**Background**

We are a start-up supplying rehabilitation clinics. People who cannot walk unaided after a spinal injury or stroke train there with crutches and a therapist. We need a lower-limb powered exoskeleton that moves the wearer's legs through standing, walking and sitting. Our first clinics are waiting, so the first five units must be in use within nine months. After that we expect to need 50 units a year.

**Goals**

- Serve wearers up to 100 kg, 1.65 to 1.80 m tall, with hips 360 to 410 mm wide. Therapists refit a unit with common hand tools.
- Hip: 95 degrees of flexion and 15 of extension. Knee: from straight to 100 degrees. Both reach 180 degrees a second.
- Ankle: 20 degrees toes down and 12 up. The toes must not drop while the foot is in the air.
- Help the wearer to rise from a seat, with crutches.
- Run for 4 hours on a charge.

**Constraints**

- Mass: 25 kg.
- Pass through an 800 mm doorway at every width setting.
- Stand no more than 160 mm behind the wearer's back.
- Use our existing lithium-ion packs, for which the clinics have chargers: 25.55 V, 5.7 Ah, 730 g, 40 x 70 x 135 mm each.
- The wearer must be able to stop the machine by hand, even after a short circuit in the stop's wiring.
- A standing wearer's knees must not fold when power fails.
- Openings that close in motion keep the finger gap of ISO 13854, 25 mm, or are shut to fingers.
- Indoor use; surfaces are wiped with disinfectant after each wearer.
- Build cost: no more than US$18,000 a unit at 50 a year. Processes and suppliers are open.

# The design

**What the legs and the machine must bear**

1. **Stance.** The wearer's weight goes through their own feet onto the foot plates. Wearer and target mass on one foot give (100 + 25) x 9.81 = 1,226 N, so I use 1,250 N. The worst place is the toe pad, 162 mm ahead of the ankle, with the foot's middle 81 mm inward of the link.

2. **Holding a leg straight and level.** The wearer's leg asks (10 x 0.193 + 4.65 x 0.620 + 1.45 x 0.931) x 9.81 = 60 N m at the hip. With the machine's leg the estimate is 101 N m. The knee needs about 24 N m.

**Which joints get motors**

3. **Hips and knees are driven; ankles are sprung.** Even a 1.5 kg ankle drive, 0.85 m from the hip, adds 1.5 x 0.85 x 9.81 = 12.5 N m. The hip would then need about 113 N m, more than the drive below gives. The ankle only has to lift the toes, which a spring can do.

4. **One drive serves all four joints.** A smaller knee drive would hold a raised leg, but rising from a seat needs strong knees. One design also gives 200 like drives a year, which serves the cost aim.

**A flat drive that is quick and strong enough**

5. **Strain wave gearing at 50:1.** The motor gives 1.3 N m rated and 2.8 N m peak. At 77% efficiency the joint gets 50 and 108 N m; the reducer allows 51 and 127. At rated power the motor turns at 260 / 1.3 = 200 rad/s, or 229 degrees a second at the joint; I limit it to 212. A 100:1 set would reach only 115 degrees a second, and a 30:1 set only 65 N m.

6. **The motor surrounds the reducer.** Stacking them would add at least the 15 mm winding height on each side, and take 30 mm of doorway clearance. One 70 x 100 x 13 mm crossed roller bearing carries the joint.

7. **All four drives have spring-applied brakes.** Each holds 2.5 N m at the rotor, or 125 N m at the joint. Leaving them out at the hips would save 0.54 kg, but a wearer could fold there and fall when power fails.

8. **The hard stop is hidden.** A dog on two steel posts meets a rebate in the moving arm's hub, inside the cover. The cover keeps at least 25 mm from the arm at both ends of its controlled swing and 0.6 mm from its hub.

**Links that change length but cannot twist**

9. **Two rods slide in each arm.** Fixed links would need a stock of sizes. A single round tube would need a key to hold the joint axes parallel; two rods at 20 mm centres do that themselves. Thigh length runs from 370 to 490 mm and knee to floor from 465 to 590 mm.

10. **The rods are 12 x 3 mm tube in 42CrMo4.**
    - Pull: 1,250 x 162 / 20 = 10.1 kN over 84.8 mm², or 119 MPa.
    - Side bending: 1,250 x 0.081 / 2 = 51 N m over 159 mm³, or 318 MPa.
    - Together: about 440 MPa, against 900 MPa yield. The key's notches and the pin holes raise it locally; that peak and the rods' fatigue life have to be worked out before release.

    A clamp cap holds the rods. A toothed key in their notches locks the length in 5 mm steps.

**A foot that carries weight and lifts its toes**

11. **The foot plate is 18 mm of 7075-T6, ribbed from below.** Its front screws see 1,250 x 0.145 = 181 N m. The long ribs widen toward them.

12. **A pin in an arc slot ends the ankle's travel.** It sits 27 mm from the pivot and takes 1,250 x 162 / 27 = 7.5 kN, which the spring never has to carry. The 12.2 N/mm spring gives 16 x 12.2 x 0.025 = 4.9 N m with the foot level, and 2.6 N m at full toes up. A hanging foot with its shoe asks about 1.8 N m.

**Passing torque to the body**

13. **Uprights reach a corset.** A hip belt alone, 108 mm above the hip axis, would take 108 / 0.108 = 1,000 N a side. At corset height the force is 108 / 0.226 = 478 N.

14. **Hip width is set on a 35 mm square tube.** Each hip slides 35 mm either way and is clamped. A solid 15 mm bracket of 42CrMo4 joins it to its drive. Its local peak is estimated at 490 MPa, close to 7075's yield of about 500. In 7075 it would need 15 x √(1.5 x 490 / 500) = 18.2 mm, and take 3.2 of the 4 mm beneath it, where the output sensor's wires run. Steel adds 0.52 kg a side.

15. **Cuffs sit on bent 6061-T6 bows behind the limb.** They take 108 / 0.222 = 486 N at the thigh and 108 / 0.181 = 597 N at the shank. The bows set back in 11 mm steps to centre the limb. The leg enters from the front.

**Energy, cables and stopping**

16. **Two packs lie side by side against the back.** They hold 2 x 25.55 x 5.7 = 291 Wh, which allows a mean of 73 W for 4 hours. One pack would allow 36 W.

17. **Each leg has one power and data line, hip then knee.** Loops at the joints pay out for bending and length changes. A thin lead runs on to the sole sensor. Its plug has five pins and the data plugs beside it four, so they cannot be swapped.

18. **The stop button has two contacts on separate wire pairs.** It sits at the wearer's right hand.

**How the pieces are made**

- Milled 7075-T6: front housings, arms, spine and heel brackets, ankle blocks and foot plates. These need strength and true bores, and no tooling.
- Milled 42CrMo4: hip brackets.
- Turned: hubs, shafts, carrier rings, rear housings and stop posts.
- Laser cut and bent: back plate, switch panel, battery straps and cuff bows.
- Sawn and machined: link rods and cross tube. Coiled: ankle springs.
- Moulded ABS: only the drive cover, 200 a year from one aluminium tool.
- Printed PA12: the other covers, backpack case, clips and foot shells.
- Cut from sheet or webbing: cuff shells, pads and straps.
- Bought: motors, reducers, bearings, brakes, seals, packs, buckles and switches.

**Order of assembly and service**

1. Ream the dowel holes through each carrier ring and its front housing together, then number the pair.
2. Fit seal, bearing, hub, flexspline, carrier ring, stator and circular spline.
3. Lower in the rotor, choose the shim, and close the rear housing. Add brake, sensor and arms, the knee's fixed arm with its two rods already bonded and pinned, then stop, inner cover and drive board.
4. Build feet and ankles; bond and pin the shank rods.
5. Build pelvis and back plate, and bolt on the hips.
6. Lay the rods in their arms, clamp and key them.
7. Fit cuffs and cables, zero the sensors with straight legs, then close the covers and add the harness.

Three screws free a drive cover for access to its board.

**Check against the brief**

- First units in nine months: to be tested; only one piece needs a mould. The lead times of motors and reducers, and the time for the changes below, have to be worked out.
- 100 kg wearer: to be tested. The hip bracket's steel yields at 900 MPa, 1.8 times its estimated local peak of 490. It must still pass a fatigue test, as every step loads it. With the estimated real mass, stance is 1,277 N, 2% above my load.
- Height: met. At 1.80 m, usual proportions ask 441 mm of thigh and 542 mm from knee to floor with the sole; at 1.65 m, 404 and 499 mm.
- Hip width: met, 319 to 459 mm between pads.
- Refit with hand tools: met, with hex keys.
- Hip: met, 108 degrees flexion and 18 extension. Knee: met, 2 degrees past straight to 109. Speed: met, 212 degrees a second.
- Ankle: met, 25 degrees down and 15 up. Toe lift: met by calculation for a slack foot, 2.6 N m at the weakest point against 1.8. A stiff calf may need a stronger spring, which is to be tested.
- Rising from a seat: to be tested; the crutches must carry what 108 N m a knee does not.
- Four hours: to be tested against the 73 W mean. Four brakes at 10 W would take 40 W of it, so once open they are held at half voltage, for a quarter of that.
- Mass: missed; estimated at 30.2 kg, before hand releases. I know no cheap way to shed 5.2 kg or more; can your therapists work with it?
- Doorway: met, 712 mm over the knee covers at the widest setting.
- Depth behind the back: met, 144 mm at the lower housing.
- Existing packs: met, two used, charged and changed as a pair.
- Hand stop: missed for a wearer whose right hand is disabled, as a stroke can do. The left needs its own button in series; its box, its lead's way and its place on the power board have to be worked out. At the right hand, the second contact covers a short within one pair, and a short between the pairs stops the drives; stopping time is to be tested.
- Knees on power failure: met up to 125 N m each. On one foot that holds 1,277 N passing 125 / 1,277 = 0.098 m behind the knee; a straight knee asks far less. How far it sinks before the brake bites is to be tested.
- Finger gaps: ankle fork and folded knee are to be tested, and guarded where they close below 25 mm. Beside the arms at the drives: missed at full hip flexion and straight knee. The cover is cut for 25 mm there, but the hard stop lies 0.5 degrees further, which takes 60 x sin 0.5° = 0.5 mm; the inner covers must open 3 degrees more at that end. At the other end: met. The arm widens at the cover's rim, which would leave 23 mm there if it swung as far as the cover's opening is cut for. Hip extension and knee bend end 3 degrees sooner, which gives 4 mm more, 82 mm from the axis, so 27 mm.
- Wiping: to be tested. The backpack has no vents, as they would let disinfectant in over the power board; the board's heat must be tested without them. The hip brackets and link rods are of blackened steel, which disinfectant can rust; their finish must be tested too. Fabric straps and foam pads soak it up; wipeable covers or coatings have to be chosen for them.
- Cost: not costed. The common drive, the single mould, and the printed and bent pieces serve it. A priced parts list at 50 a year must show whether it stays within US$18,000.

**Weak spots I accept or must mend**

- With both links at full length, a 100 kg wearer's straight leg asks slightly more than 108 N m. It must be raised with the knee bent. Even the 101 N m at the drawn length is twice the drive's rating: how many seconds the motor bears it has to be worked out, and the controller must end the hold by then.
- The brakes have no hand release. Without power a wearer could be stuck upright: all four need a hand release under taller drive covers, for which the doorway leaves (800 - 712) / 2 = 44 mm a side. Its lever, and the lever's way out through the cover, have to be worked out.
- The ankle spring's wire reaches about 1,100 MPa at the toes-down stop. Its life would suffer if every step went there. A broken spring drops the toes, so it must first pass a life test at walking travel, with some of the steps going to that stop.
- A runaway into the hard stop at full speed overloads the reducer; that drive must be inspected. A monitor apart from the motor control must cut power in time to spare it; how early has to be worked out.
- A carrier ring is no spare by itself, since it is matched to its housings.
- No joint allows side tilt or thigh twist. Whether wearers can still shift their weight from foot to foot is to be tested; if not, the hips need a tilt joint.

The model that follows has no hand releases, left stop button, separate monitor or wider cover openings yet. I won't release it to a wearer until these and the tests above are settled and you have agreed to the mass.

design.py (build123d, millimetres) builds the pieces and their assembly, and ends with product, the parts list, where each made piece names the folder of its shop programs. Its other words: bodies: what moves as one, the first standing still; joins: how the copies of a body hold; joints: a tree, each at 0 in the pose drawn; stops: copies that meet at the end of a range; couples: gears, screws, belts and cables; followers: pushed along until they touch; springs: their two ends; order: each copy with the way it comes from, and how far; show: about six seconds of the product at work; stands: false if it is held, hung or bolted down; yearly: how many are made in a year; spec: the ratings, loads, sizes and flows of such a product; drives: what moves each axis; tools: tool points with their payload; balances: it walks, flies, swims or balances; harnesses: wires and cables with their ends, holds and runs, cut to length; tolerances: datums, sizes and fits that matter, by piece. Part 1 of 4:

FILE: design.py
"""Lower-limb powered exoskeleton: driven hips and knees, sprung ankles, telescopic links, backpack."""

import math
from collections import defaultdict, namedtuple

from build123d import *


# ---------------------------------------------------------------- skeleton and pose
THIGH, SHANK, ANKLE_HEIGHT = 445, 405, 105
DRIVE_PLANE = 231  # from the middle to the inner face of each hip drive's housing
LEAN = 6
LEFT, RIGHT = 1, -1
THIGH_SWING = {LEFT: 7.5, RIGHT: -57.5}  # from plumb, toward the rear
SHANK_SWING = {LEFT: 8, RIGHT: 15}
HIP_RANGE, KNEE_RANGE, ANKLE_RANGE = (-18, 108), (-2, 109), (-25, 15)
LIMB_KG, LIMB_CENTRE = {"thigh": 10, "shank": 4.65, "foot": 1.45}, {"thigh": 0.433 * THIGH, "shank": 0.433 * SHANK}  # of a 100 kg wearer
STANCE_LOAD = 1250  # N, wearer and machine on one foot
WIDTH_TRAVEL = 35

# ---------------------------------------------------------------- drive: X toward the flat tail, Z away from the leg
DRIVE_R, FLANK_R, TAIL, TAIL_R = 72, 200, 100, 16
COVER_TOP, COVER_WALL, COVER_DRAFT, COVER_RIM_R, CROWN_R, CROWN_X = 80.5, 2, 1, 15, 900, 10
COVER_FLARE, COVER_SCREW_Z, COVER_SCREW_ANGLES, COVER_SCREW_Y = 0.3, 4.5, (90, 210), -24
INNER_FLOOR, INNER_PLATE = -19, 3.5
THRUST_BORE, THRUST_GAP = 62, 0.4
FINGER_GAP, HUB_GAP = 25, 0.6  # ISO 13854, beside the arm at each end of its swing; round its hub
SWING_SPARE = 3  # degrees that the inner cover opens past the swing's end toward the tail, where the arm widens at the rim
PAD_LENGTH, PAD_WIDTH, PAD_PITCH, PAD_THICK, PAD_X, PAD_INSET = 102, 16, 32, 2, 10, 14.5
HIP_PAD_THICK = 12

# The inside of the drive, down to the sensor board
HOUSING_INSET, HOUSING_TOP, TRAY_FLOOR, TRAY_WALL, POCKET_FLOOR = 2.4, 21, 8.5, 4, 2.5
POCKET_R, POCKET_WIDTH = 60.5, 13
POCKETS = [(62, 2), (102, 36), (162, 36), (222, 36), (296, 2)]
SEAT_INSET, SEAT_TOP = 2, 8  # the band on which the cover's rim sits
PORT_D, PORT_Z, PORT_X = 10, 14.5, 76
SEAL_BORE, SEAL_D, SEAL_Z, SEAL_WIDTH, SEAL_LIP_D = 75, 85, 1, 4, 80
ROLLER_BORE, ROLLER_D, ROLLER_Z, ROLLER_WIDTH = 70, 100, 6, 13  # crossed roller bearing RB7013
ROLLER_TOP, INNER_SHOULDER, OUTER_SHOULDER = ROLLER_Z + ROLLER_WIDTH, 77, 92
RATIO, RATED_TORQUE, PEAK_TORQUE = 50, 50, 108  # strain wave set, size 25
CUP_D, CUP_BOSS_D, CUP_Z, CUP_BOSS, CUP_CIRCLE = 62.6, 40, 6, 6, 30
SPLINE_D, SPLINE_Z, SPLINE_TOP, SPLINE_CIRCLE = 85, 33, 43, 75
WAVE_Z, WAVE_TOP, WAVE_BORE, WAVE_CIRCLE = 33.5, 42.5, 14, 27
HUB_FACE, HUB_FLOOR, HUB_BORE, HUB_EYE, SPIGOT_D, SPIGOT_Z, ARM_CIRCLE = -1, 7, 65, 13, 42, -4, 54
STUB_D, STUB_Z, STUB_SEAT, STUB_WELL = 16, -15, 2.5, 9
CARRIER_D, CARRIER_FLANGE, CARRIER_BORE, CARRIER_CIRCLE, CARRIER_DOWEL_ANGLE, CARRIER_DOWEL_Z = 122, 26.5, 67, 111, 12.7, 15
STATOR_BORE, STATOR_D, ROTOR_BORE, ROTOR_D, LEAD_X, LEAD_Z = 90, 108, 109, 117, 64, 29.5
GEAR_SEAL_D, GEAR_SEAL_WIDTH, GEAR_LID_TOP, GEAR_LID_RELIEF = 42, 4, 44.8, 0.4
SLEEVE_D, SLEEVE_DISC, SLEEVE_TOP, SLEEVE_BORE = 120, 47.5, 49.9, 17.5
SHAFT_FLANGE_D, SHAFT_END_D, SHAFT_FLAT, SHAFT_FLAT_Z, SHAFT_NOSE, SHAFT_TOP = 35, 12, 5, 58, -7, 70
PILOT_BEARING, PILOT_BEARING_Z = (8, 16, 5, 10.6), 1  # 688: bore, outside, width, inner ring
ROTOR_BEARING, REAR_CEILING = (15, 24, 5, 17.9), 50.5  # 6802
REAR_D, REAR_FLANGE_D, REAR_FLANGE, REAR_CIRCLE, REAR_TOP, BOSS_D, BOSS_TOP = 126, 139, 24, 133, 53, 88, 56.5
LEAD_NOTCH, LEAD_NOTCH_TOP = 24, 34
BRAKE_D, BRAKE_DISC_D, BRAKE_HEIGHT, BRAKE_CIRCLE, BRAKE_LEAD_ANGLE = 70, 54, 13, 63, -120
LID_BORE, LID_D, LID_TOP, LID_CIRCLE, LID_EAR = 71, 74, 77, 81, 2
POST_R, POST_ANGLES, POST_D, POST_COLLAR, POST_SPIGOT, POST_DEPTH = 60, (48, 78), 8, 12, 10, 14
BUFFER_D, BUFFER_LENGTH, DOG_THICK, DOG_EYE, DOG_TOOTH, DOG_GAP = 14, 13, 12, 19, 5, 0.5
REBATE_R, REBATE_HALF, OVERRUN = 33.5, 79, 0.5  # in the arm's hub; degrees each way, and beyond the controller's range
BOARD_THICK, DRIVE_BOARD_Z = 1.6, 58.5
DRIVE_BOARD_HALF = [(41, 16, 2), (22, 34, 1), (22, 60, 2), (50, 60, 5), (93, 42, 3)]
SHORT_STANDOFF, LONG_STANDOFF, SENSOR_WAY = (27, 51), (88.5, 37), (78, 36)
SENSOR_BOARD = (-14, 46, 16)
SENSOR_SCREWS, ROTOR_SENSOR_Z, ROTOR_SENSOR_ANGLE = [(-10, 0), (15, 0)], 73.8, 120

# ---------------------------------------------------------------- links: X down the limb, Z away from the leg
ROD_D, ROD_PITCH, ROD_LENGTH = 12, 20, 225
ROD_WALL, ROD_Z, ROD_STOP_PIN, ROD_FOOT_PINS = 3, 2, 7, (6, 15)
NOTCH_D, NOTCH_DEPTH, NOTCH_PITCH = 4, 1, 5
KEY_TEETH, KEY_FLOOR, KEY_HEAD, KEY_TOP, KEY_ROOT_R, KEY_PLAY = 5, -3.5, 6, 14, 1.1, 0.05
ARM_R, ARM_UNDER, NECK_WIDTH, NECK_END, SLEEVE_WIDTH, SLEEVE_UNDER, SLEEVE_START = 40, -15, 30, 74, 34, -18, 82
CAP_TOP, CAP_HEEL, CUFF_STOP_DEPTH = 11, 24, 7
Link = namedtuple("Link", "end bolts key rod_top travel cuff cuff_stops clips")
THIGH_LINK = Link(269, (95, 213, 251), key=232, rod_top=160, travel=(-75, 45), cuff=222, cuff_stops=[147, 262], clips=[])  # 370 to 490 from hip to knee
SHANK_LINK = Link(283, (101, 236, 274), key=255, rod_top=143, travel=(-45, 80), cuff=181, cuff_stops=[147], clips=[263])  # 465 to 590 from knee to floor
BLOCK_NOSE, BLOCK_NOSE_R, BLOCK_TAIL, BLOCK_HALF, BLOCK_THICK, BLOCK_LIP = 53, 7, 97.5, 30, 15, (80, 16.5, 3)
BLOCK_SCREWS, BLOCK_DOWEL, BLOCK_COVER_SCREW, BLOCK_SINK = [(60, 23), (84, 23)], (72, 23), (93, 25.5), 7
BLOCK_DOWEL_DEPTH, DOWEL_SLOT_WIDTH, DOWEL_SLOT_ROOM = 7, 4, 0.25
BRACKET_COVER_SCREW, BRACKET_SINK = (BLOCK_COVER_SCREW[0], 10), 3  # the leg bends the hip bracket at its screws: they are sunk less, and the cover's stand between their rows

# ---------------------------------------------------------------- cuffs: X to the rear, Y toward the middle, Z along the limb
SLIDER_LENGTH, SLIDER_HALF, SLIDER_UNDER = 46, 27, -25
BOW_THICK, BOW_WIDTH, BOW_R, BOW_ROW, BOW_PITCH, BOW_STEPS = 8, 44, 30, 16, 11, 4  # the bow is set back in steps, to centre the limb on the link
BAR_HALF, BAR_ROOT, BAR_REACH, BASE_BAR = 9, 15, 58, -42  # the bow's two cross bars
GIB_EDGE, GIB_THICK, GIB_SCREW_Y, GIB_PITCH = 11, 4, 22, 15
SHELL_THICK, LINER_THICK, LINER_PROUD, STRAP_THICK, STRAP_WIDTH, STRAP_OFFSET = 2, 5, 2, 2, 25, 40
# Drawn empty: the bow right forward, the tongue pulled in. The leg goes in from the front, with tongue and liner folded back
Cuff = namedtuple("Cuff", "front rear depth front_height rear_height bar")
THIGH_CUFF = Cuff(front=-55, rear=60, depth=150, front_height=112, rear_height=132, bar=78)  # for girths of 435 to 595, the bow 11 to 44 back
SHANK_CUFF = Cuff(front=-65, rear=44, depth=132, front_height=116, rear_height=136, bar=66)  # for girths of 355 to 485, the bow 22 to 44 back
LADDER_X, TONGUE_Y, TONGUE_R, RATCHET_Y, TAPE_PILE = -33, 16, 44, 60, 1
RATCHET_HALF, RATCHET_RIVET, LADDER_WIDTH, GUIDE_ROOF, GUIDE_HORN = 23, 16, 22, 5, 11
CLIP_REACH, SLEEVE_CLIP_REACH, CLIP_FOOT, CLIP_RISE, BUS_D, LEAD_D = 11, 25, 2, 5, 6.5, 3

# ---------------------------------------------------------------- ankle: X to the rear, Y up, Z along the pivot
ANKLE_R, ANKLE_TOP, ANKLE_TOP_HALF, ANKLE_THICK, ANKLE_COVER = 37, 75, 33, 29, 2.5
ANKLE_SCREWS = [(17, 47), (-17, 47), (20, -19), (-20, -19)]
FORK_GAP, FORK_ROOF, PIVOT_D, BUSH_D, BUSH_LENGTH, ANKLE_PIN, PIN_PRESS = 12.4, 22, 12, 14, 8, 28, 0.03
PIVOT_PIN_D = 11.97  # 12 f7, the shaft for an ISO 3547 bush
LIMIT_R, LIMIT_D, SPRING_X, PLUNGER_D, PLUNGER_LENGTH, SPRING_TOP, SPRING_CAP = 27, 10, 24.5, 14, 14, 66, 2
# 12.2 N/mm: 4.9 N m with the foot level, against 1.8 of a hanging foot, and 9 with the toes right down; the set screw adds up to 0.9.
# In walking its wire works between 390 and 710 MPa; only the toes-down stop asks 1100
SPRING_D, SPRING_WIRE, SPRING_COILS, SPRING_FREE = 13.5, 2.25, 15, 73
HEEL_HALF, HEEL_THICK, HEEL_HEAD_R, HEEL_SINK = 26, 12, 14, 4
TONGUE, TONGUE_THICK, TONGUE_ROOT_R = 66, 12, 8
FLUTE_ENDS, FLUTE_WIDTH, FLUTE_DEPTH = (-61, -83), 9, 1.5
NOSE_X, NOSE_Y, NOSE_R, NOSE_SLOPE = 25, -10, 5, 20

# ---------------------------------------------------------------- foot: X to the rear, Z up from the floor
FOOT_OFFSET = 81  # from the rods to the middle of the foot
HEEL_X, HEEL_R, TOE_X, TOE_R, WELT = 11, 55, -162, 63, 2  # 104 inside at the heel and 120 at the ball
TREAD_TOP, MIDSOLE_TOP, PLATE_TOP, SHELL_FLOOR, RIM_TOP, FOOT_WALL, HEEL_TOP, INSOLE = 2, 6, 24, 25.5, 28.5, 3, 90, 3
COUNTER_X, COUNTER_PROUD = 36, 0.8
PLATE_SKIN, PLATE_RIB, PLATE_CORNER, PLATE_CROSS_RIBS, RIB_Y, RIB_ROOTS = 2.5, 2.5, 5.5, (-40, 31), 18, (-35, -26, -8, 7)
FOIL, FOOT_STRAP_WIDTH, BUCKLE_HALF = 0.5, 38, 20
SOCKET, SOCKET_ANGLE = (10, 14, 14), 50
FootStrap = namedtuple("FootStrap", "x half anchor top bend tail")
TOE_STRAP = FootStrap(x=-112, half=63.5, anchor=37, top=61, bend=12, tail=-1)
INSTEP_STRAP = FootStrap(x=0, half=58, anchor=59, top=115, bend=30, tail=1)
TONGUE_SCREWS = [(x, reach) for x in (-17, 17) for reach in (36, 58)]

# ---------------------------------------------------------------- trunk: X to the rear of the hip axis, Z up the back
TUBE, TUBE_WALL, TUBE_R, TUBE_FRONT, TUBE_Z, TUBE_HALF = 35, 3, 4.5, 128, 95, 260
SIDE_THICK, CLAMP_LENGTH, CLAMP_CAP, CLAMP_SCREW, CLAMP_HALF = 10, 36, 8, 25, 33
CLAMP_SCREW_ROWS, CLAMP_GAP, WIDTH_PIN_X, SLIDE_PLAY = (7, 19), 0.5, 143, 0.15
BRACKET_BOLTS = [(62, 94), (80, 94), (100, 67), (114, 72)]
CORNER_BOLTS = [(134, 120), (152, 120), (139, 70), (155, 47)]
KNOB = (94, 131)
WING_THICK, WING_PAD, WING_CLIP, WING_DOWEL = 3, 8, (20, 112), (97, 93)
WING = [(8, 82, 15), (114, 82, 6), (114, 196, 10), (30, 176, 25), (8, 140, 25)]
BACK_FACE, BACK_THICK, BACK_FLANGE = 106, 2, 148
BACK_REAR = BACK_FACE + BACK_THICK
CASE_HALF = 120
CASE_REAR, CASE_BOTTOM, CASE_TOP, CASE_WALL, CASE_CORNER, CASE_EDGE = 190, 57, 402, 2.5, 32, 30
CASE_SCREWS = [(125, 349), (125, 206), (139, 168)]
POD_X, POD_Z, POD_R, POD_HALF = 180, 35, 45, 86
POD_SCREWS = [(x, y) for x in (136, 154) for y in (-78, 78)]
SPINE_Y, SPINE_THICK, SPINE_TOP, SPINE_SCREWS = 102, 12, 387, (78, 160, 280, 378)
SPINE_JAWS, SPINE_BOLT_X, SPINE_LEAD = (68.5, 123.5), 154, (122, 137)
DUMP, DUMP_SCREWS, DUMP_FOOT = (50, 16, 16), [(19.85, 10.7), (-19.85, -10.7)], 2  # 50 W aluminium-housed resistor
STOP_BOX, STOP_BOX_AT, STOP_BOX_WALL, STOP_REACH, SLEEVE_HOLE = (52, 32, 34), (74, 165), 3, 26, 7
PACK, PACK_Y, PACK_Z, TRAY_THICK, TRAY_EAR = (40, 70, 135), 36.5, 272, 6, 2  # 7S2P of 18650 cells
PACK_STRAPS, PACK_SCREW_Y, PACK_STRAP_THICK = (245, 315), 86, 1.5
PACK_PAD, PACK_PAD_GAP = 3, 2  # foam under the straps, squeezed by a third
POWER_BOARD, POWER_BOARD_AT, FUSE_POST = (156, 68), (0, 164), 30
CONTROL_BOARD, CONTROL_BOARD_AT = (84, 44), (-28, 369)
PANEL_Y, PANEL_HALF, PANEL_SCREW_Z, SWITCH_X, SWITCH_Y, CHARGE_Y = 44, 25, 374, 125, 32, 55
LEG_CLIP_Y, LEG_CLIP_Z = 50, 70
BELT_HALF, BELT_THICK, BELT_R, BELT_SCREW_PITCH, BELT_END, BUCKLE_BAR = 145, 4, 30, 20, 36, 20
CORSET_FRONT, CORSET_Z, CORSET_WIDTH, CORSET_DROP = -8, 226, 60, 36
STAY, STAY_PITCH = (54, 9, 1), 20
BELT_FRONT, BELT_Z, BELT_WIDTH = -60, 108, 50
SHOULDER_Y, SHOULDER_WIDTH, SHOULDER_SCREW_Z = 78, 50, 384
BACK_PAD, BACK_PAD_Z, LUMBAR_PAD, LUMBAR_PAD_Z, CUSHION = (200, 114), 316, (200, 56), 164, 25

WASHER = 1
PITCH = {3: 0.5, 4: 0.7, 5: 0.8, 6: 1, 8: 1.25}
PLAY, CLOSE, GRIP = 0.04, 0.01, 0.008  # off a pilot; off one that centres the reducer or slides in a bearing; on a pressed bearing ring
SPIGOT_PLAY = 0.1  # off the hub's spigot in the link arm, so that the dowel beside it goes in too
NIP, SHIM = 0.15, 0.3  # left open so that a bearing ring is clamped first; chosen to set the rotor's end float
ROTOR_BEARING_Z = REAR_CEILING - SHIM
MAGNET_D, MAGNET_THICK, MAGNET_SEAT = 6, 3, 6.05  # magnetised across its diameter
UP, DOWN = (0, 0, 1), (0, 0, -1)
ON_FLOOR = (Align.CENTER, Align.CENTER, Align.MIN)


# ================================================================ helpers
def polar(radius, angle):
    return radius * math.cos(math.radians(angle)), radius * math.sin(math.radians(angle))


def circle(diameter, count, start=0):
    return [polar(diameter / 2, start + 360 * k / count) for k in range(count)]


def paired(*points):
    """Points and their mirror images across the X axis."""
    return [(x, side * y) for x, y in points for side in (1, -1)]


def level(z, points):
    return [(x, y, z) for x, y in points]


def outline(corners):
    """A polygon through (x, y, corner radius)."""
    with BuildSketch() as sketch:
        with BuildLine():
            Polyline([corner[:2] for corner in corners], close=True)
        make_face()
        for x, y, radius in corners:
            if radius:
                fillet(sketch.vertices().sort_by_distance((x, y, 0))[0], radius)
    return sketch.sketch


def rectangle(x0, x1, y0, y1, radius=0):
    return outline([(x0, y0, radius), (x1, y0, radius), (x1, y1, radius), (x0, y1, radius)])


def discs(diameter, points=((0, 0),), bore=0):
    with BuildSketch() as sketch:
        with Locations(*points):
            Circle(diameter / 2)
            if bore:
                Circle(bore / 2, mode=Mode.SUBTRACT)
    return sketch.sketch


def pad(sketch, start, end, mode=Mode.ADD, plane=Plane.XY):
    """Extrudes a sketch between two heights over a plane, into the part that is being built."""
    extrude(plane.offset(start) * sketch, amount=end - start, dir=plane.z_dir, mode=mode)


def section(corners):
    """The (r, z) points of a turned section; a third number chamfers that corner."""
    points = []
    for before, corner, after in zip(corners[-1:] + corners[:-1], corners, corners[1:] + corners[:1]):
        here = Vector(corner[:2])
        ends = [here + (Vector(other[:2]) - here).normalized() * corner[2] for other in (before, after)] if len(corner) > 2 else [here]
        points += [(end.X, end.Y) for end in ends]
    return points


def spin(corners):
    """Revolves a section about Z, into the part that is being built."""
    revolve(Plane.XZ * outline([(r, z, 0) for r, z in section(corners)]), Axis.Z)


def band(path, thickness):
    """The edge view of a bent strip; its middle line runs through (x, y, bend radius)."""
    with BuildSketch() as sketch:
        with BuildLine():
            FilletPolyline([point[:2] for point in path], radius=[point[2] for point in path[1:-1]])
        trace(line_width=thickness)
    return sketch.sketch


def taut(wheels):
    """The path of a strap drawn round wheels (x, y, radius), anticlockwise where the radius is positive. The first and last are its ends."""
    normals = [
        Vector(polar(1, math.degrees(math.atan2(y1 - y0, x1 - x0) - math.asin((r1 - r0) / math.hypot(x1 - x0, y1 - y0))) - 90))
        for (x0, y0, r0), (x1, y1, r1) in zip(wheels, wheels[1:])
    ]
    corners = [(Vector(x, y) + (a + b) * r / (1 + a.dot(b)), abs(r)) for (x, y, r), a, b in zip(wheels[1:], normals, normals[1:])]
    return [wheels[0], *[(corner.X, corner.Y, r) for corner, r in corners], wheels[-1]]


class Holes(namedtuple("Holes", "kind d depth way mouths through", defaults=[False])):
    """Like holes. Kinds: drill, flat (a counterbore), sink (a 90 degree countersink), ream, tap."""

    @property
    def pilot(self):
        return {"tap": round(self.d - PITCH.get(self.d, 0), 2), "ream": round(self.d - 0.2, 1)}.get(self.kind, self.d)

    @property
    def pilot_depth(self):
        return self.depth + {"tap": 2 * PITCH.get(self.d, 0), "ream": 0.7}.get(self.kind, 0)

    @property
    def as_drilled(self):
        return self._replace(kind="drill", d=self.pilot, depth=self.pilot_depth)


def bore(rows):
    """Cuts rows of holes into the part that is being built."""
    for row in rows:
        edge = [(0, 0), (row.d / 2, 0), (row.d / 2, row.depth), (0, row.depth)]
        if row.kind == "sink":
            edge = [(0, 0), (row.d / 2, 0), (0, row.d / 2)]
        elif not row.through and row.kind != "flat":
            step = [(row.pilot / 2, row.depth), (row.pilot / 2, row.pilot_depth)] if row.kind != "drill" else []
            edge[-1:] = [*step, (0, row.pilot_depth + row.pilot / 2 * math.tan(math.radians(20)))]
        cutter = Solid.revolve((Plane.XZ * outline([(r, z, 0) for r, z in edge])).face(), 360, Axis.Z)
        with Locations(*[Plane(mouth, z_dir=row.way) for mouth in row.mouths]):
            add(cutter, mode=Mode.SUBTRACT)


def mirrored(part):
    with BuildPart() as other_hand:
        add(part)
        mirror(about=Plane.XZ, mode=Mode.REPLACE)
    return other_hand.part


def strip(path, thickness, width, holes=()):
    with BuildPart() as bent:
        pad(band(path, thickness), -width / 2, width / 2)
        bore(holes)
    return bent.part


def make_ring(inside, outside, height, z=0, edge=0):
    with BuildPart() as ring:
        pad(discs(outside, bore=inside), z, z + height)
        if edge:
            chamfer(ring.edges().filter_by(GeomType.CIRCLE), edge)
    return ring.part


# ================================================================ drive
def egg(inset=0):
    """The outline of a drive: a round nose, two swept flanks and a flat tail."""
    nose, flank, tail = DRIVE_R - inset, FLANK_R - inset, TAIL - inset
    half = math.sqrt(flank**2 - tail**2) - (FLANK_R - DRIVE_R)
    with BuildSketch() as sketch:
        with BuildLine():
            CenterArc((0, 0), nose, 90, 180)
            RadiusArc((0, -nose), (tail, -half), -flank)
            Line((tail, -half), (tail, half))
            RadiusArc((tail, half), (0, nose), -flank)
        make_face()
        fillet(sketch.vertices().group_by(Axis.X)[-1], TAIL_R - inset)
    return sketch.sketch


def port(side):
    """A cable port on the housing's wall, facing out: 0 in the tail, 1 and -1 in the flanks."""
    if not side:
        return Plane((TAIL - HOUSING_INSET, 0, PORT_Z), x_dir=UP, z_dir=(1, 0, 0))
    rise = math.sqrt((FLANK_R - HOUSING_INSET) ** 2 - PORT_X**2)
    return Plane((PORT_X, side * (rise - FLANK_R + DRIVE_R), PORT_Z), x_dir=UP, z_dir=(PORT_X, side * rise, 0))


PORTS = [port(side) for side in (-1, 0, 1)]
CARRIER_SCREWS, REAR_SCREWS = circle(CARRIER_CIRCLE, 6, 30), circle(REAR_CIRCLE, 6, 30)
SPLINE_SCREWS, CUP_SCREWS, WAVE_SCREWS = circle(SPLINE_CIRCLE, 16), circle(CUP_CIRCLE, 8), circle(WAVE_CIRCLE, 4, 45)  # CSG-25 hole patterns
ARM_SCREWS, ARM_DOWEL = circle(ARM_CIRCLE, 6, 30), [polar(ARM_CIRCLE / 2, 180)]
BRAKE_SCREWS, LID_SCREWS = circle(BRAKE_CIRCLE, 3, 30), circle(LID_CIRCLE, 4)[1:]
CARRIER_DOWELS = paired(polar(CARRIER_CIRCLE / 2, CARRIER_DOWEL_ANGLE))  # take the gear's torque, 1 kN each, and clock the stator by its lead exit
POSTS = [polar(POST_R, angle) for angle in POST_ANGLES]
COVER_SCREWS = [(polar(DRIVE_R, angle), polar(1, angle)) for angle in COVER_SCREW_ANGLES] + [((TAIL, COVER_SCREW_Y), (1, 0))]
HIP_SWING, KNEE_SWING = [-90 - end for end in HIP_RANGE], [end - 180 for end in reversed(KNEE_RANGE)]  # of a left arm, from the tail
CARRIER_SINK, ARM_SINK = 6.5, 5


def cover_screws(out):
    """The place of each cover screw so far outside the drive's outline, and its way in."""
    return [((x + out * u, y + out * v, COVER_SCREW_Z), (-u, -v, 0)) for (x, y), (u, v) in COVER_SCREWS]


# Reamed through carrier ring and front housing together, the ring screwed down on its pilot; the two stay a pair
HOUSING_DOWEL_HOLES = Holes("ream", 4, HOUSING_TOP - CARRIER_DOWEL_Z, DOWN, level(HOUSING_TOP, CARRIER_DOWELS))
CARRIER_DOWEL_HOLES = Holes("ream", 4, CARRIER_FLANGE - HOUSING_TOP - NIP, DOWN, level(CARRIER_FLANGE, CARRIER_DOWELS), True)

FRONT_HOUSING_HOLES = [
    Holes("tap", 3, 8, DOWN, level(HOUSING_TOP, REAR_SCREWS)),
    Holes("tap", 3, TRAY_FLOOR, UP, level(0, paired(LONG_STANDOFF)), True),
    Holes("drill", 10, TRAY_FLOOR, UP, level(0, paired(SENSOR_WAY)), True),
    Holes("drill", 4.5, HOUSING_TOP, UP, level(0, CARRIER_SCREWS), True),
    Holes("flat", 8, CARRIER_SINK, UP, level(0, CARRIER_SCREWS)),
    Holes("tap", 6, 10, UP, level(0, paired(BLOCK_SCREWS[0]))),
    Holes("tap", 6, TRAY_FLOOR, UP, level(0, paired(BLOCK_SCREWS[1])), True),
    Holes("ream", 4, 6, UP, level(0, paired(BLOCK_DOWEL))),
    HOUSING_DOWEL_HOLES,
    Holes("ream", POST_SPIGOT, POST_DEPTH + 0.5, UP, level(0, paired(*POSTS))),
    *[Holes("tap", 3, 7, inward, [mouth]) for mouth, inward in cover_screws(-SEAT_INSET)],
]


def make_front_housing():
    with BuildPart() as housing:
        pad(egg(HOUSING_INSET), 0, HOUSING_TOP)
        pad(egg(SEAT_INSET), 0, SEAT_TOP)
        for diameter, floor in ((SEAL_LIP_D, 0), (SEAL_D, SEAL_Z), (OUTER_SHOULDER, SEAL_Z + SEAL_WIDTH), (ROLLER_D, ROLLER_Z)):
            pad(discs(diameter), floor, HOUSING_TOP, Mode.SUBTRACT)
        chamfer(housing.faces().sort_by(Axis.Z)[-1].inner_wires()[0].edges(), 0.5)
        with BuildSketch(Plane.XY.offset(TRAY_FLOOR)) as tray:
            add(egg(HOUSING_INSET + TRAY_WALL))
            Circle(REAR_FLANGE_D / 2 + 0.5, mode=Mode.SUBTRACT)
            fillet(tray.vertices().group_by(Axis.X)[0], 4.5)
        extrude(amount=HOUSING_TOP, dir=UP, mode=Mode.SUBTRACT)
        for start, sweep_angle in POCKETS:
            with BuildSketch(Plane.XY.offset(POCKET_FLOOR)):
                SlotArc(Edge.make_circle(POCKET_R, start_angle=start, end_angle=start + sweep_angle), POCKET_WIDTH)
            extrude(amount=HOUSING_TOP, dir=UP, mode=Mode.SUBTRACT)
        for plane in PORTS:  # open slots: a cable lifts out with its grommet and plugs
            with BuildSketch(plane.offset(1)):
                SlotCenterPoint((PORT_D, 0), (0, 0), PORT_D)
            extrude(amount=-TRAY_WALL - 2, mode=Mode.SUBTRACT)
        bore(FRONT_HOUSING_HOLES)
    return housing.part


CARRIER_SECTION = [
    (OUTER_SHOULDER / 2, ROLLER_TOP), ((ROLLER_D - CLOSE) / 2, ROLLER_TOP, 0.5), ((ROLLER_D - CLOSE) / 2, HOUSING_TOP + NIP),
    ((CARRIER_D - CLOSE) / 2, HOUSING_TOP + NIP), ((CARRIER_D - CLOSE) / 2, CARRIER_FLANGE, 0.5),
    (STATOR_BORE / 2 + 2, CARRIER_FLANGE), (STATOR_BORE / 2 + 2, SPLINE_Z),
    ((STATOR_BORE - 2 * PLAY) / 2, SPLINE_Z), ((STATOR_BORE - 2 * PLAY) / 2, GEAR_LID_TOP, 0.5),
    ((SPLINE_D + CLOSE) / 2, GEAR_LID_TOP, 0.5), ((SPLINE_D + CLOSE) / 2, SPLINE_Z),
    (CARRIER_BORE / 2, SPLINE_Z), (CARRIER_BORE / 2, ROLLER_TOP + 5), (OUTER_SHOULDER / 2, ROLLER_TOP + 5),
]
CARRIER_HOLES = [
    Holes("tap", 4, CARRIER_FLANGE - HOUSING_TOP - NIP, DOWN, level(CARRIER_FLANGE, CARRIER_SCREWS), True),
    CARRIER_DOWEL_HOLES,
    Holes("tap", 4, SPLINE_Z - ROLLER_TOP - 5, DOWN, level(SPLINE_Z, SPLINE_SCREWS), True),
]


def make_carrier_ring():
    with BuildPart() as ring:
        spin(CARRIER_SECTION)
        bore(CARRIER_HOLES)
    return ring.part


GEAR_SEAL_TOP = SPLINE_TOP + GEAR_SEAL_WIDTH
GEAR_LID_SECTION = [
    (GEAR_SEAL_D / 2, SPLINE_TOP + GEAR_LID_RELIEF), (CUP_D / 2 + 1.2, SPLINE_TOP + GEAR_LID_RELIEF), (CUP_D / 2 + 1.2, SPLINE_TOP), ((SPLINE_D - PLAY) / 2, SPLINE_TOP, 0.3),
    ((SPLINE_D - PLAY) / 2, GEAR_LID_TOP), (GEAR_SEAL_D / 2 + 3, GEAR_LID_TOP), (GEAR_SEAL_D / 2 + 3, GEAR_SEAL_TOP, 0.3), (GEAR_SEAL_D / 2, GEAR_SEAL_TOP, 0.3),
]
GEAR_LID_HOLES = [Holes("drill", 4.3, GEAR_LID_TOP - SPLINE_TOP, DOWN, level(GEAR_LID_TOP, SPLINE_SCREWS), True)]


def make_gear_lid():
    """Shuts the reducer's grease off from the motor: it is bedded on the circular spline in flange sealant, and its lip seal runs on the rotor shaft's flange."""
    with BuildPart() as lid:
        spin(GEAR_LID_SECTION)
        bore(GEAR_LID_HOLES)
    return lid.part


HUB_SECTION = [
    (HUB_EYE / 2, SPIGOT_Z), ((SPIGOT_D - SPIGOT_PLAY) / 2, SPIGOT_Z, 0.5), ((SPIGOT_D - SPIGOT_PLAY) / 2, HUB_FACE + NIP),
    ((ROLLER_BORE + GRIP) / 2, HUB_FACE + NIP, 0.5), ((ROLLER_BORE + GRIP) / 2, ROLLER_TOP),
    (INNER_SHOULDER / 2, ROLLER_TOP), (INNER_SHOULDER / 2, ROLLER_TOP + 2.5, 0.3), (HUB_BORE / 2, ROLLER_TOP + 2.5, 0.5),
    (HUB_BORE / 2, HUB_FLOOR), ((CUP_BOSS_D + CLOSE) / 2, HUB_FLOOR, 0.3), ((CUP_BOSS_D + CLOSE) / 2, CUP_Z),
    ((PILOT_BEARING[1] - GRIP) / 2, CUP_Z, 0.3), ((PILOT_BEARING[1] - GRIP) / 2, PILOT_BEARING_Z), (HUB_EYE / 2, PILOT_BEARING_Z),
]
HUB_HOLES = [
    Holes("tap", 6, CUP_Z - SPIGOT_Z, UP, level(SPIGOT_Z, CUP_SCREWS), True),
    Holes("tap", 5, HUB_FLOOR - HUB_FACE - NIP, UP, level(HUB_FACE + NIP, ARM_SCREWS), True),
    Holes("ream", 4, HUB_FLOOR - HUB_FACE - NIP, UP, level(HUB_FACE + NIP, ARM_DOWEL), True),
]


def make_output_hub():
    with BuildPart() as hub:
        spin(HUB_SECTION)
        bore(HUB_HOLES)
    return hub.part


HOLDER_SECTION = [
    (0, STUB_Z + MAGNET_THICK), (MAGNET_SEAT / 2, STUB_Z + MAGNET_THICK), (MAGNET_SEAT / 2, STUB_Z), (STUB_D / 2, STUB_Z, 0.3), (STUB_D / 2, SPIGOT_Z),
    ((HUB_EYE - PLAY) / 2, SPIGOT_Z), ((HUB_EYE - PLAY) / 2, SPIGOT_Z + STUB_SEAT, 0.3), (STUB_WELL / 2, SPIGOT_Z + STUB_SEAT), (STUB_WELL / 2, SHAFT_NOSE - 1), (0, SHAFT_NOSE - 1),
]


def make_magnet_holder():
    """Holds the output sensor's magnet away from the hub, whose steel would short its field."""
    with BuildPart() as holder:
        spin(HOLDER_SECTION)
    return holder.part


SEAL_RING_SECTION = [(ROLLER_BORE / 2 + 0.03, HUB_FACE), (SEAL_BORE / 2, HUB_FACE, 0.6), (SEAL_BORE / 2, ROLLER_Z, 0.6), (ROLLER_BORE / 2 + 0.03, ROLLER_Z, 0.3)]


def make_seal_ring():
    """The lip seal runs on it, and the link arm clamps the roller bearing's inner ring through it."""
    with BuildPart() as ring:
        spin(SEAL_RING_SECTION)
    return ring.part


# The nose slides into the pilot bearing 3 mm before the magnets reach the stator
SHAFT_SECTION = [
    (0, SHAFT_NOSE), ((PILOT_BEARING[0] - CLOSE) / 2, SHAFT_NOSE, 0.8), ((PILOT_BEARING[0] - CLOSE) / 2, CUP_Z), (5, CUP_Z), (5, WAVE_Z - 6),
    ((WAVE_BORE - CLOSE) / 2, WAVE_Z - 6, 0.5), ((WAVE_BORE - CLOSE) / 2, WAVE_TOP), (SHAFT_FLANGE_D / 2, WAVE_TOP, 0.5), (SHAFT_FLANGE_D / 2, SLEEVE_DISC),
    ((SLEEVE_BORE - PLAY) / 2, SLEEVE_DISC), ((SLEEVE_BORE - PLAY) / 2, ROTOR_BEARING_Z, 0.3),
    ((ROTOR_BEARING[0] + GRIP) / 2, ROTOR_BEARING_Z), ((ROTOR_BEARING[0] + GRIP) / 2, BOSS_TOP - 0.5, 0.5),
    ((SHAFT_END_D - PLAY) / 2, BOSS_TOP - 0.5), ((SHAFT_END_D - PLAY) / 2, SHAFT_TOP, 0.5),
    (MAGNET_SEAT / 2, SHAFT_TOP), (MAGNET_SEAT / 2, SHAFT_TOP - MAGNET_THICK), (0, SHAFT_TOP - MAGNET_THICK),
]
SHAFT_HOLES = [Holes("drill", 3.4, SLEEVE_DISC - WAVE_TOP, DOWN, level(SLEEVE_DISC, WAVE_SCREWS), True)]


def make_rotor_shaft():
    with BuildPart() as shaft:
        spin(SHAFT_SECTION)
        pad(rectangle(SHAFT_FLAT, SHAFT_END_D, -SHAFT_END_D, SHAFT_END_D), SHAFT_FLAT_Z, SHAFT_TOP, Mode.SUBTRACT)  # drives the brake disc
        bore(SHAFT_HOLES)
    return shaft.part


SLEEVE_SECTION = [
    ((ROTOR_D + 2 * PLAY) / 2, SPLINE_Z, 0.4), (SLEEVE_D / 2, SPLINE_Z), (SLEEVE_D / 2, SLEEVE_TOP, 1), (SLEEVE_BORE / 2, SLEEVE_TOP),
    (SLEEVE_BORE / 2, SLEEVE_DISC, 0.4), (ROTOR_D / 2 - 1.5, SLEEVE_DISC), (ROTOR_D / 2 - 1.5, SPLINE_TOP), ((ROTOR_D + 2 * PLAY) / 2, SPLINE_TOP),
]
SLEEVE_HOLES = [
    Holes("drill", 3.4, SLEEVE_TOP - SLEEVE_DISC, DOWN, level(SLEEVE_TOP, WAVE_SCREWS), True),
    Holes("sink", 6.72, 0, DOWN, level(SLEEVE_TOP, WAVE_SCREWS)),
    Holes("drill", 10, SLEEVE_TOP - SLEEVE_DISC, DOWN, level(SLEEVE_TOP, SPLINE_SCREWS), True),  # the spline's screws go in through these
]


def make_rotor_sleeve():
    with BuildPart() as sleeve:
        spin(SLEEVE_SECTION)
        bore(SLEEVE_HOLES)
    return sleeve.part


REAR_SECTION = [
    (CARRIER_D / 2, HOUSING_TOP, 0.5), (REAR_FLANGE_D / 2, HOUSING_TOP), (REAR_FLANGE_D / 2, REAR_FLANGE), (REAR_D / 2, REAR_FLANGE),
    (REAR_D / 2, REAR_TOP, 0.5), (BOSS_D / 2, REAR_TOP), (BOSS_D / 2, BOSS_TOP, 0.3), (10.5, BOSS_TOP), (10.5, REAR_CEILING + ROTOR_BEARING[2]),
    ((ROTOR_BEARING[1] + CLOSE) / 2, REAR_CEILING + ROTOR_BEARING[2]), ((ROTOR_BEARING[1] + CLOSE) / 2, REAR_CEILING, 0.4), (CARRIER_D / 2, REAR_CEILING),
]
REAR_HOLES = [
    Holes("drill", 3.4, REAR_FLANGE - HOUSING_TOP, UP, level(HOUSING_TOP, REAR_SCREWS), True),
    Holes("tap", 3, BOSS_TOP - REAR_CEILING, DOWN, level(BOSS_TOP, BRAKE_SCREWS + LID_SCREWS), True),
    Holes("drill", 4.2, REAR_TOP - REAR_CEILING, DOWN, level(REAR_TOP, paired(SHORT_STANDOFF)), True),
]


def make_rear_housing():
    """Its pilot centres the wave generator: it is finish-bored to its own carrier ring, and the two stay a pair."""
    with BuildPart() as housing:
        spin(REAR_SECTION)
        pad(rectangle(ROLLER_D / 2, DRIVE_R, -LEAD_NOTCH / 2, LEAD_NOTCH / 2), HOUSING_TOP, LEAD_NOTCH_TOP, Mode.SUBTRACT)  # motor leads
        bore(REAR_HOLES)
    return housing.part


BUFFER_TOP, DOG_Z = INNER_FLOOR + BUFFER_LENGTH, INNER_FLOOR + BUFFER_LENGTH / 2
POST_SECTION = [
    (0, INNER_FLOOR), (POST_D / 2, INNER_FLOOR, 0.4), (POST_D / 2, BUFFER_TOP), (POST_COLLAR / 2, BUFFER_TOP), (POST_COLLAR / 2, 0),
    ((POST_SPIGOT - PLAY) / 2, 0), ((POST_SPIGOT - PLAY) / 2, POST_DEPTH, 0.5), (0, POST_DEPTH),
]
STOP_POST_HOLES = [Holes("tap", 4, 8.5, UP, [(0, 0, INNER_FLOOR)])]


def make_stop_post():
    """Two carry the stop dog in 3 mm buffers. Each spigot takes 2.5 kN at the drive's peak torque (330 MPa); the screw in the end only holds the inner cover."""
    with BuildPart() as post:
        spin(POST_SECTION)
        bore(STOP_POST_HOLES)
    return post.part


DOG_HOLES = [Holes("drill", BUFFER_D, DOG_THICK, DOWN, level(DOG_THICK / 2, POSTS), True)]


def fan(first, last):
    """A sector that reaches past the drive's outline."""
    return outline([(0, 0, 0), *[(*polar(2 * TAIL, first + (last - first) * k / 4), 0) for k in range(5)]])


def beyond(area, radius, corner):
    """What lies outside a circle about the axis, with the two corners on that circle rounded."""
    with BuildSketch() as sketch:
        add(area)
        Circle(radius, mode=Mode.SUBTRACT)
        fillet(sketch.vertices().sort_by_distance((0, 0, 0))[:2], corner)
    return sketch.sketch


def stop_dog(swing):
    """Its tooth stands in the rebate of the arm's hub and ends the swing, walled in by the inner cover. It is turned over for a right drive."""
    first, last = swing[0] + 180 - REBATE_HALF + OVERRUN, swing[1] + 180 + REBATE_HALF - OVERRUN
    eyes = [Vector(POSTS[k]) + Vector(corner).rotate(Axis.Z, sum(POST_ANGLES) / 2) * DOG_EYE / 2 for k, corner in ((0, (1, -1)), (1, (1, 1)), (1, (-1, 1)))]
    plan = outline([(0, 0, 0), (*polar(POST_R - 6, first), 6), *[(eye.X, eye.Y, DOG_EYE / 2) for eye in eyes], (*polar(ARM_R + 4.5, last), 4.2)])
    with BuildPart() as dog:
        pad(beyond(plan, REBATE_R + DOG_GAP, 2), -DOG_THICK / 2, DOG_THICK / 2)
        for under, top in ((-DOG_THICK / 2, -DOG_TOOTH / 2), (DOG_TOOTH / 2, DOG_THICK / 2)):
            pad(discs(2 * ARM_R + 3), under, top, Mode.SUBTRACT)
        bore(DOG_HOLES)
    return dog.part


def make_hip_stop_dog():
    return stop_dog(HIP_SWING)


def make_knee_stop_dog():
    return stop_dog(KNEE_SWING)

def dome(inset):
    with BuildPart() as body:
        pad(egg(inset - COVER_FLARE), 0, COVER_TOP + 1)
        draft(body.faces().sort_by(Axis.Z)[1:-1], Plane.XY, COVER_DRAFT)
        with Locations((CROWN_X, 0, COVER_TOP - CROWN_R)):
            Sphere(CROWN_R - inset, rotation=(90, 0, 0), mode=Mode.INTERSECT)
        fillet(body.faces().filter_by(GeomType.SPHERE)[0].edges(), COVER_RIM_R - inset)
    return body.part


COVER_HOLES = [Holes("drill", 3.4, COVER_WALL + 1, inward, [mouth], True) for mouth, inward in cover_screws(COVER_FLARE)]


def make_drive_cover(holes=COVER_HOLES):
    outer, room = dome(0), dome(COVER_WALL)
    notch = outline([(-PORT_Z - 1, -7.2, 0), (6.5, -6.5, 6.4), (6.5, 6.5, 6.4), (-PORT_Z - 1, 7.2, 0)])
    with BuildPart() as cover:
        add(outer)
        add(room, mode=Mode.SUBTRACT)
        for plane in PORTS:
            pad(notch, -2, 5, Mode.SUBTRACT, plane)
        bore(holes)
    return cover.part


def swing_room(swing, grow=0):
    """What the arm sweeps, and a finger's gap more at each end."""
    gap = FINGER_GAP + grow
    with BuildSketch() as room:
        add(fan(*swing))
        for angle in swing:
            add(Rot(0, 0, angle) * rectangle(ARM_R - gap, 2 * TAIL, -NECK_WIDTH / 2 - gap, NECK_WIDTH / 2 + gap, gap))
    return room.sketch


def inner_cover(swing, opening, cover_screw):
    """The leg side of a left drive. Its skirt turns in to the arm's hub at both ends of the swing, so that the stop is shut in and the arm closes on nothing."""
    under, swing = INNER_FLOOR - INNER_PLATE, [swing[0] + SWING_SPARE, swing[1]]
    with BuildPart() as cover:
        pad(egg(), under, -0.4)
        fillet(cover.edges().group_by(Axis.Z)[0], 2.5)
        with BuildSketch(Plane.XY.offset(INNER_FLOOR)):
            add(egg(COVER_WALL))
            add(swing_room(swing, COVER_WALL), mode=Mode.SUBTRACT)
            add(swing_room(swing))
            Circle(ARM_R + HUB_GAP)
        extrude(amount=-INNER_FLOOR, dir=UP, mode=Mode.SUBTRACT)
        corner = Pos(paired(BLOCK_SCREWS[0])[1]) * Rot(0, 0, swing[0]) * rectangle(-6, 6, -2 * BLOCK_NOSE_R, 0)  # the fixed arm's corner stands in the wall
        for window in (opening, corner):
            pad(window, -BLOCK_THICK - 0.5, 0, Mode.SUBTRACT)
        pad(discs(2 * (ARM_R + HUB_GAP), bore=THRUST_BORE), INNER_FLOOR, ARM_UNDER - THRUST_GAP)  # walls the sensor in, and bears on the arm when the wearer leans on the plate
        pad(rectangle(0, BLOCK_NOSE, -SENSOR_BOARD[2] / 2 - 0.3, SENSOR_BOARD[2] / 2 + 0.3), INNER_FLOOR, 0, Mode.SUBTRACT)
        pad(discs(9, paired(cover_screw)), INNER_FLOOR, -BLOCK_THICK)
        pad(discs(4.5, POSTS + paired(cover_screw)), under, -BLOCK_THICK, Mode.SUBTRACT)
        pad(discs(3, SENSOR_SCREWS), under, INNER_FLOOR, Mode.SUBTRACT)
    return cover.part


def make_left_hip_inner_cover():
    return inner_cover(HIP_SWING, rectangle(BLOCK_NOSE - 2, TAIL + 5, BLOCK_HALF + 6, DRIVE_R), BRACKET_COVER_SCREW)


def make_right_hip_inner_cover():
    return mirrored(make_left_hip_inner_cover())


def make_left_knee_inner_cover():
    return inner_cover(KNEE_SWING, rectangle(TAIL - 5, TAIL + 5, -SLEEVE_WIDTH / 2, SLEEVE_WIDTH / 2), BLOCK_COVER_SCREW)


def make_right_knee_inner_cover():
    return mirrored(make_left_knee_inner_cover())


def make_drive_pad(thickness=PAD_THICK):
    with BuildPart() as cushion:
        pad(egg(PAD_INSET), 0, thickness)
        pad(rectangle(PAD_X + PAD_LENGTH / 2, TAIL, -DRIVE_R, DRIVE_R), 0, thickness, Mode.SUBTRACT)
        pad(discs(9, paired(*POSTS)), 0, thickness, Mode.SUBTRACT)
    return cushion.part


def make_hip_pad():
    return make_drive_pad(HIP_PAD_THICK)


def make_pad_strip():
    with BuildPart() as foam:
        with BuildSketch():
            RectangleRounded(PAD_LENGTH, PAD_WIDTH, 3)
        extrude(amount=PAD_THICK)
    return foam.part


def make_sensor_lid():
    with BuildPart() as lid:
        pad(discs(LID_D), BOSS_TOP, LID_TOP)
        chamfer(lid.edges().sort_by(Axis.Z)[-1], 2)
        pad(discs(9, LID_SCREWS), BOSS_TOP, BOSS_TOP + LID_EAR)
        pad(discs(LID_BORE), BOSS_TOP, ROTOR_SENSOR_Z, Mode.SUBTRACT)
        for angle, half, top in ((ROTOR_SENSOR_ANGLE, SENSOR_BOARD[2] / 2 + 1, ROTOR_SENSOR_Z), (BRAKE_LEAD_ANGLE, 6, BOSS_TOP + BRAKE_HEIGHT)):
            pad(Rot(0, 0, angle) * rectangle(0, LID_D, -half, half), BOSS_TOP, top, Mode.SUBTRACT)
        pad(discs(3.4, LID_SCREWS), BOSS_TOP, LID_TOP, Mode.SUBTRACT)
        pad(discs(3, [polar(x, ROTOR_SENSOR_ANGLE) for x, _ in SENSOR_SCREWS]), ROTOR_SENSOR_Z, LID_TOP, Mode.SUBTRACT)
    return lid.part


DRIVE_BOARD_OUTLINE = DRIVE_BOARD_HALF + [(x, -y, r) for x, y, r in reversed(DRIVE_BOARD_HALF)]


def make_drive_board():
    with BuildPart() as board:
        pad(outline(DRIVE_BOARD_OUTLINE), 0, BOARD_THICK)
        pad(discs(3.2, paired(SHORT_STANDOFF, LONG_STANDOFF)), 0, BOARD_THICK, Mode.SUBTRACT)
    return board.part


def make_sensor_board():
    start, end, width = SENSOR_BOARD
    with BuildPart() as board:
        pad(rectangle(start, end, -width / 2, width / 2, 1), 0, BOARD_THICK)
        pad(discs(2.4, SENSOR_SCREWS), 0, BOARD_THICK, Mode.SUBTRACT)
    return board.part


# ---------------------------------------------------------------- bought parts of the drive
def make_flexspline():
    wall, bottom = CUP_D / 2 - 0.5, CUP_Z + CUP_BOSS
    with BuildPart() as cup:
        spin([(10, CUP_Z), (CUP_BOSS_D / 2, CUP_Z, 0.3), (CUP_BOSS_D / 2, bottom - 0.6), (CUP_D / 2, bottom - 0.6), (CUP_D / 2, SPLINE_TOP), (wall, SPLINE_TOP), (wall, bottom), (10, bottom)])
        pad(discs(6.6, CUP_SCREWS), CUP_Z, bottom, Mode.SUBTRACT)
    return cup.part


def make_circular_spline():
    with BuildPart() as ring:
        spin([(CUP_D / 2 + 0.2, SPLINE_Z), (SPLINE_D / 2, SPLINE_Z, 0.4), (SPLINE_D / 2, SPLINE_TOP, 0.4), (CUP_D / 2 + 0.2, SPLINE_TOP)])
        pad(discs(4.5, SPLINE_SCREWS), SPLINE_Z, SPLINE_TOP, Mode.SUBTRACT)
    return ring.part


def make_wave_generator():
    with BuildPart() as plug:
        spin([(WAVE_BORE / 2, WAVE_Z), (CUP_D / 2 - 0.55, WAVE_Z, 0.5), (CUP_D / 2 - 0.55, WAVE_TOP), (WAVE_BORE / 2, WAVE_TOP, 0.4)])
        pad(discs(56, bore=48), WAVE_TOP - 1, WAVE_TOP, Mode.SUBTRACT)  # ball track
        pad(discs(3, WAVE_SCREWS), WAVE_Z, WAVE_TOP, Mode.SUBTRACT)
    return plug.part


def make_stator():
    with BuildPart() as stator:
        spin([(STATOR_BORE / 2, SPLINE_Z, 0.3), (STATOR_D / 2, SPLINE_Z), (STATOR_D / 2, SPLINE_TOP), (STATOR_BORE / 2, SPLINE_TOP)])
        pad(discs(STATOR_D - 2, bore=STATOR_BORE + 6), SPLINE_Z - 2.5, SPLINE_TOP + 2.5)  # potted end windings
        pad(rectangle(STATOR_BORE / 2 + 4, LEAD_X, -10, 10), LEAD_Z - 2, LEAD_Z + 2)  # lead exit
    return stator.part


def make_brake_body():
    with BuildPart() as brake:
        pad(discs(BRAKE_D, bore=19), 0, BRAKE_HEIGHT)
        pad(discs(BRAKE_DISC_D + 1), 2, 5, Mode.SUBTRACT)
        pad(discs(3.4, BRAKE_SCREWS), 0, BRAKE_HEIGHT, Mode.SUBTRACT)
        pad(discs(6.2, BRAKE_SCREWS), 3, BRAKE_HEIGHT, Mode.SUBTRACT)
    return brake.part


def make_brake_disc():
    with BuildPart() as disc:
        pad(discs(BRAKE_DISC_D), 2.1, 4.9)
        pad(discs(18), 2.1, 10)
        with BuildSketch():
            Circle(SHAFT_END_D / 2)
            add(rectangle(SHAFT_FLAT + 0.02, SHAFT_END_D, -SHAFT_END_D, SHAFT_END_D), mode=Mode.SUBTRACT)
        extrude(amount=BRAKE_HEIGHT, mode=Mode.SUBTRACT)
    return disc.part


def make_cable_bush(cable):
    """Its groove sits in a port's slot, and the cover's notch keeps it there."""
    neck, flange, inside = PORT_D / 2 + 0.2, PORT_D / 2 + 1.2, -TRAY_WALL - 1.5
    with BuildPart() as bush:
        spin([(cable / 2, inside), (flange, inside, 0.4), (flange, -TRAY_WALL), (neck, -TRAY_WALL), (neck, 0), (flange, 0), (flange, 3), (4.2, 6), (cable / 2, 6)])
    return bush.part


def make_long_standoff():
    height = DRIVE_BOARD_Z - TRAY_FLOOR
    with BuildPart() as standoff:
        with BuildSketch():
            RegularPolygon(2.75, 6, major_radius=False)
        extrude(amount=height)
        pad(discs(3), -6, 0)
        pad(discs(3), height - 8, height, Mode.SUBTRACT)
    return standoff.part


# ================================================================ links
ROD_LINES = (-ROD_PITCH / 2, ROD_PITCH / 2)
BLOCK_ROD_Z = -BLOCK_THICK / 2
KNEE_OUTSET = ROD_Z - BLOCK_ROD_Z
STOP_SLOT, STOP_SLOT_FLOOR = 4.4, ROD_Z - ROD_D / 2 - 3
RAMP_X, REBATE_TOP = ARM_R + 1, DOG_Z + DOG_TOOTH / 2 + DOG_GAP
NOTCH_Y = (ROD_D + NOTCH_D) / 2 - NOTCH_DEPTH
TEETH = [((k - (KEY_TEETH - 1) / 2) * NOTCH_PITCH, ROD_PITCH / 2 - NOTCH_Y) for k in range(KEY_TEETH)]
KNEE_ROD_END = THIGH - THIGH_LINK.rod_top - ROD_LENGTH
ANKLE_ROD_END = SHANK - SHANK_LINK.rod_top - ROD_LENGTH


def groove_start(link):
    return link.rod_top + link.travel[0] - 0.5


def stop_slot(link):
    """The centres of the ends of the slot in which a rod's stop pin runs."""
    pin, spare = link.rod_top + ROD_STOP_PIN, (STOP_SLOT - 4) / 2
    return pin + link.travel[0] + spare, pin + link.travel[1] - spare


def rod_grooves(link, start):
    radius = ROD_D / 2
    with BuildPart() as groove:
        with BuildSketch():
            with BuildLine():
                Polyline((start, radius), (link.end + 1, radius), (link.end + 1, 0), (start - radius, 0))
                CenterArc((start, 0), radius, 90, 90)
            make_face()
        revolve(axis=Axis.X)
    return [Pos(0, y, ROD_Z) * groove.part for y in ROD_LINES]


def key_outline(grow, radius):
    length, width = (end + NOTCH_D / 2 + grow for end in TEETH[-1])
    return rectangle(-length, length, -width, width, radius)


def arm_holes(link):
    depth = HUB_FACE - SLEEVE_UNDER
    return [
        Holes("tap", 4, depth, DOWN, [(link.key, 0, HUB_FACE)], True),
        Holes("ream", 4, CUFF_STOP_DEPTH, UP, [(x, 0, SLEEVE_UNDER) for x in link.cuff_stops]),
        *[Holes("tap", 4, 8, UP, [(x, 0, SLEEVE_UNDER)]) for x in link.clips],
        Holes("drill", 5.5, HUB_FACE - ARM_UNDER, DOWN, level(HUB_FACE, ARM_SCREWS), True),
        Holes("flat", 9.5, ARM_SINK, UP, level(ARM_UNDER, ARM_SCREWS)),
        Holes("ream", 4, 6, DOWN, level(HUB_FACE, ARM_DOWEL)),
        Holes("tap", 6, depth, DOWN, [(x, 0, HUB_FACE) for x in link.bolts], True),
    ]


def link_arm(link):
    """The moving arm of a drive; the rods slide in its shallow grooves. Its outer face is one plane from end to end, which the stance load stretches by 90 MPa at most."""
    grooves, (first, last) = rod_grooves(link, groove_start(link)), stop_slot(link)
    edge = [(0, NECK_WIDTH / 2, 0), (NECK_END, NECK_WIDTH / 2, 20), (SLEEVE_START, SLEEVE_WIDTH / 2, 0), (link.end, SLEEVE_WIDTH / 2, 0)]
    with BuildPart() as arm:
        with BuildSketch(Plane.XY.offset(SLEEVE_UNDER)) as plan:
            Circle(ARM_R)
            add(outline([(x, -y, r) for x, y, r in edge] + edge[::-1]))
            fillet(plan.vertices().filter_by_position(Axis.X, 1, ARM_R), 10)
        extrude(amount=HUB_FACE - SLEEVE_UNDER, dir=UP)
        pad(rectangle(-DRIVE_R, RAMP_X + ROD_D / 2, ARM_UNDER - 2 * ROD_D, ARM_UNDER, ROD_D / 2), -DRIVE_R, DRIVE_R, Mode.SUBTRACT, Plane.XZ)
        pad(beyond(fan(180 - REBATE_HALF, 180 + REBATE_HALF), REBATE_R, 2.2), ARM_UNDER, REBATE_TOP, Mode.SUBTRACT)
        pad(discs(SPIGOT_D), SLEEVE_UNDER, 0, Mode.SUBTRACT)
        chamfer(arm.faces().sort_by(Axis.Z)[-1].inner_wires()[0].edges(), 0.5)
        add(grooves, mode=Mode.SUBTRACT)
        with BuildSketch(Plane.XY.offset(STOP_SLOT_FLOOR)):
            with Locations(*[((first + last) / 2, y) for y in ROD_LINES]):
                SlotCenterToCenter(last - first, STOP_SLOT)
        extrude(amount=ROD_D / 2, mode=Mode.SUBTRACT)
        pad(Pos(link.key, 0) * key_outline(0, 1.6), KEY_FLOOR, 0, Mode.SUBTRACT)
        bore(arm_holes(link))
    return arm.part


def make_thigh_arm():
    return link_arm(THIGH_LINK)


def make_shank_arm():
    return link_arm(SHANK_LINK)


def cap_holes(link):
    return [Holes("drill", 6.2, CAP_TOP - HUB_FACE, DOWN, [(x, 0, CAP_TOP) for x in link.bolts], True)]


def link_cap(link):
    """The outer half of the sleeve: its top screw holds its heel on the arm, and the other two, at 12 N m, draw it down on the rods."""
    grooves = rod_grooves(link, SLEEVE_START - 1)
    with BuildPart() as cap:
        pad(rectangle(SLEEVE_START, link.end, -SLEEVE_WIDTH / 2, SLEEVE_WIDTH / 2), ROD_Z, CAP_TOP)
        with BuildSketch(Plane.XY.offset(HUB_FACE)), Locations((link.bolts[0], 0)):
            RectangleRounded(CAP_HEEL, ROD_PITCH - ROD_D, 2)
        extrude(amount=ROD_Z - HUB_FACE)
        add(grooves, mode=Mode.SUBTRACT)
        pad(Pos(link.key, 0) * key_outline(0.2, 2.1), HUB_FACE, CAP_TOP, Mode.SUBTRACT)
        bore(cap_holes(link))
    return cap.part


def make_thigh_cap():
    return link_cap(THIGH_LINK)


def make_shank_cap():
    return link_cap(SHANK_LINK)
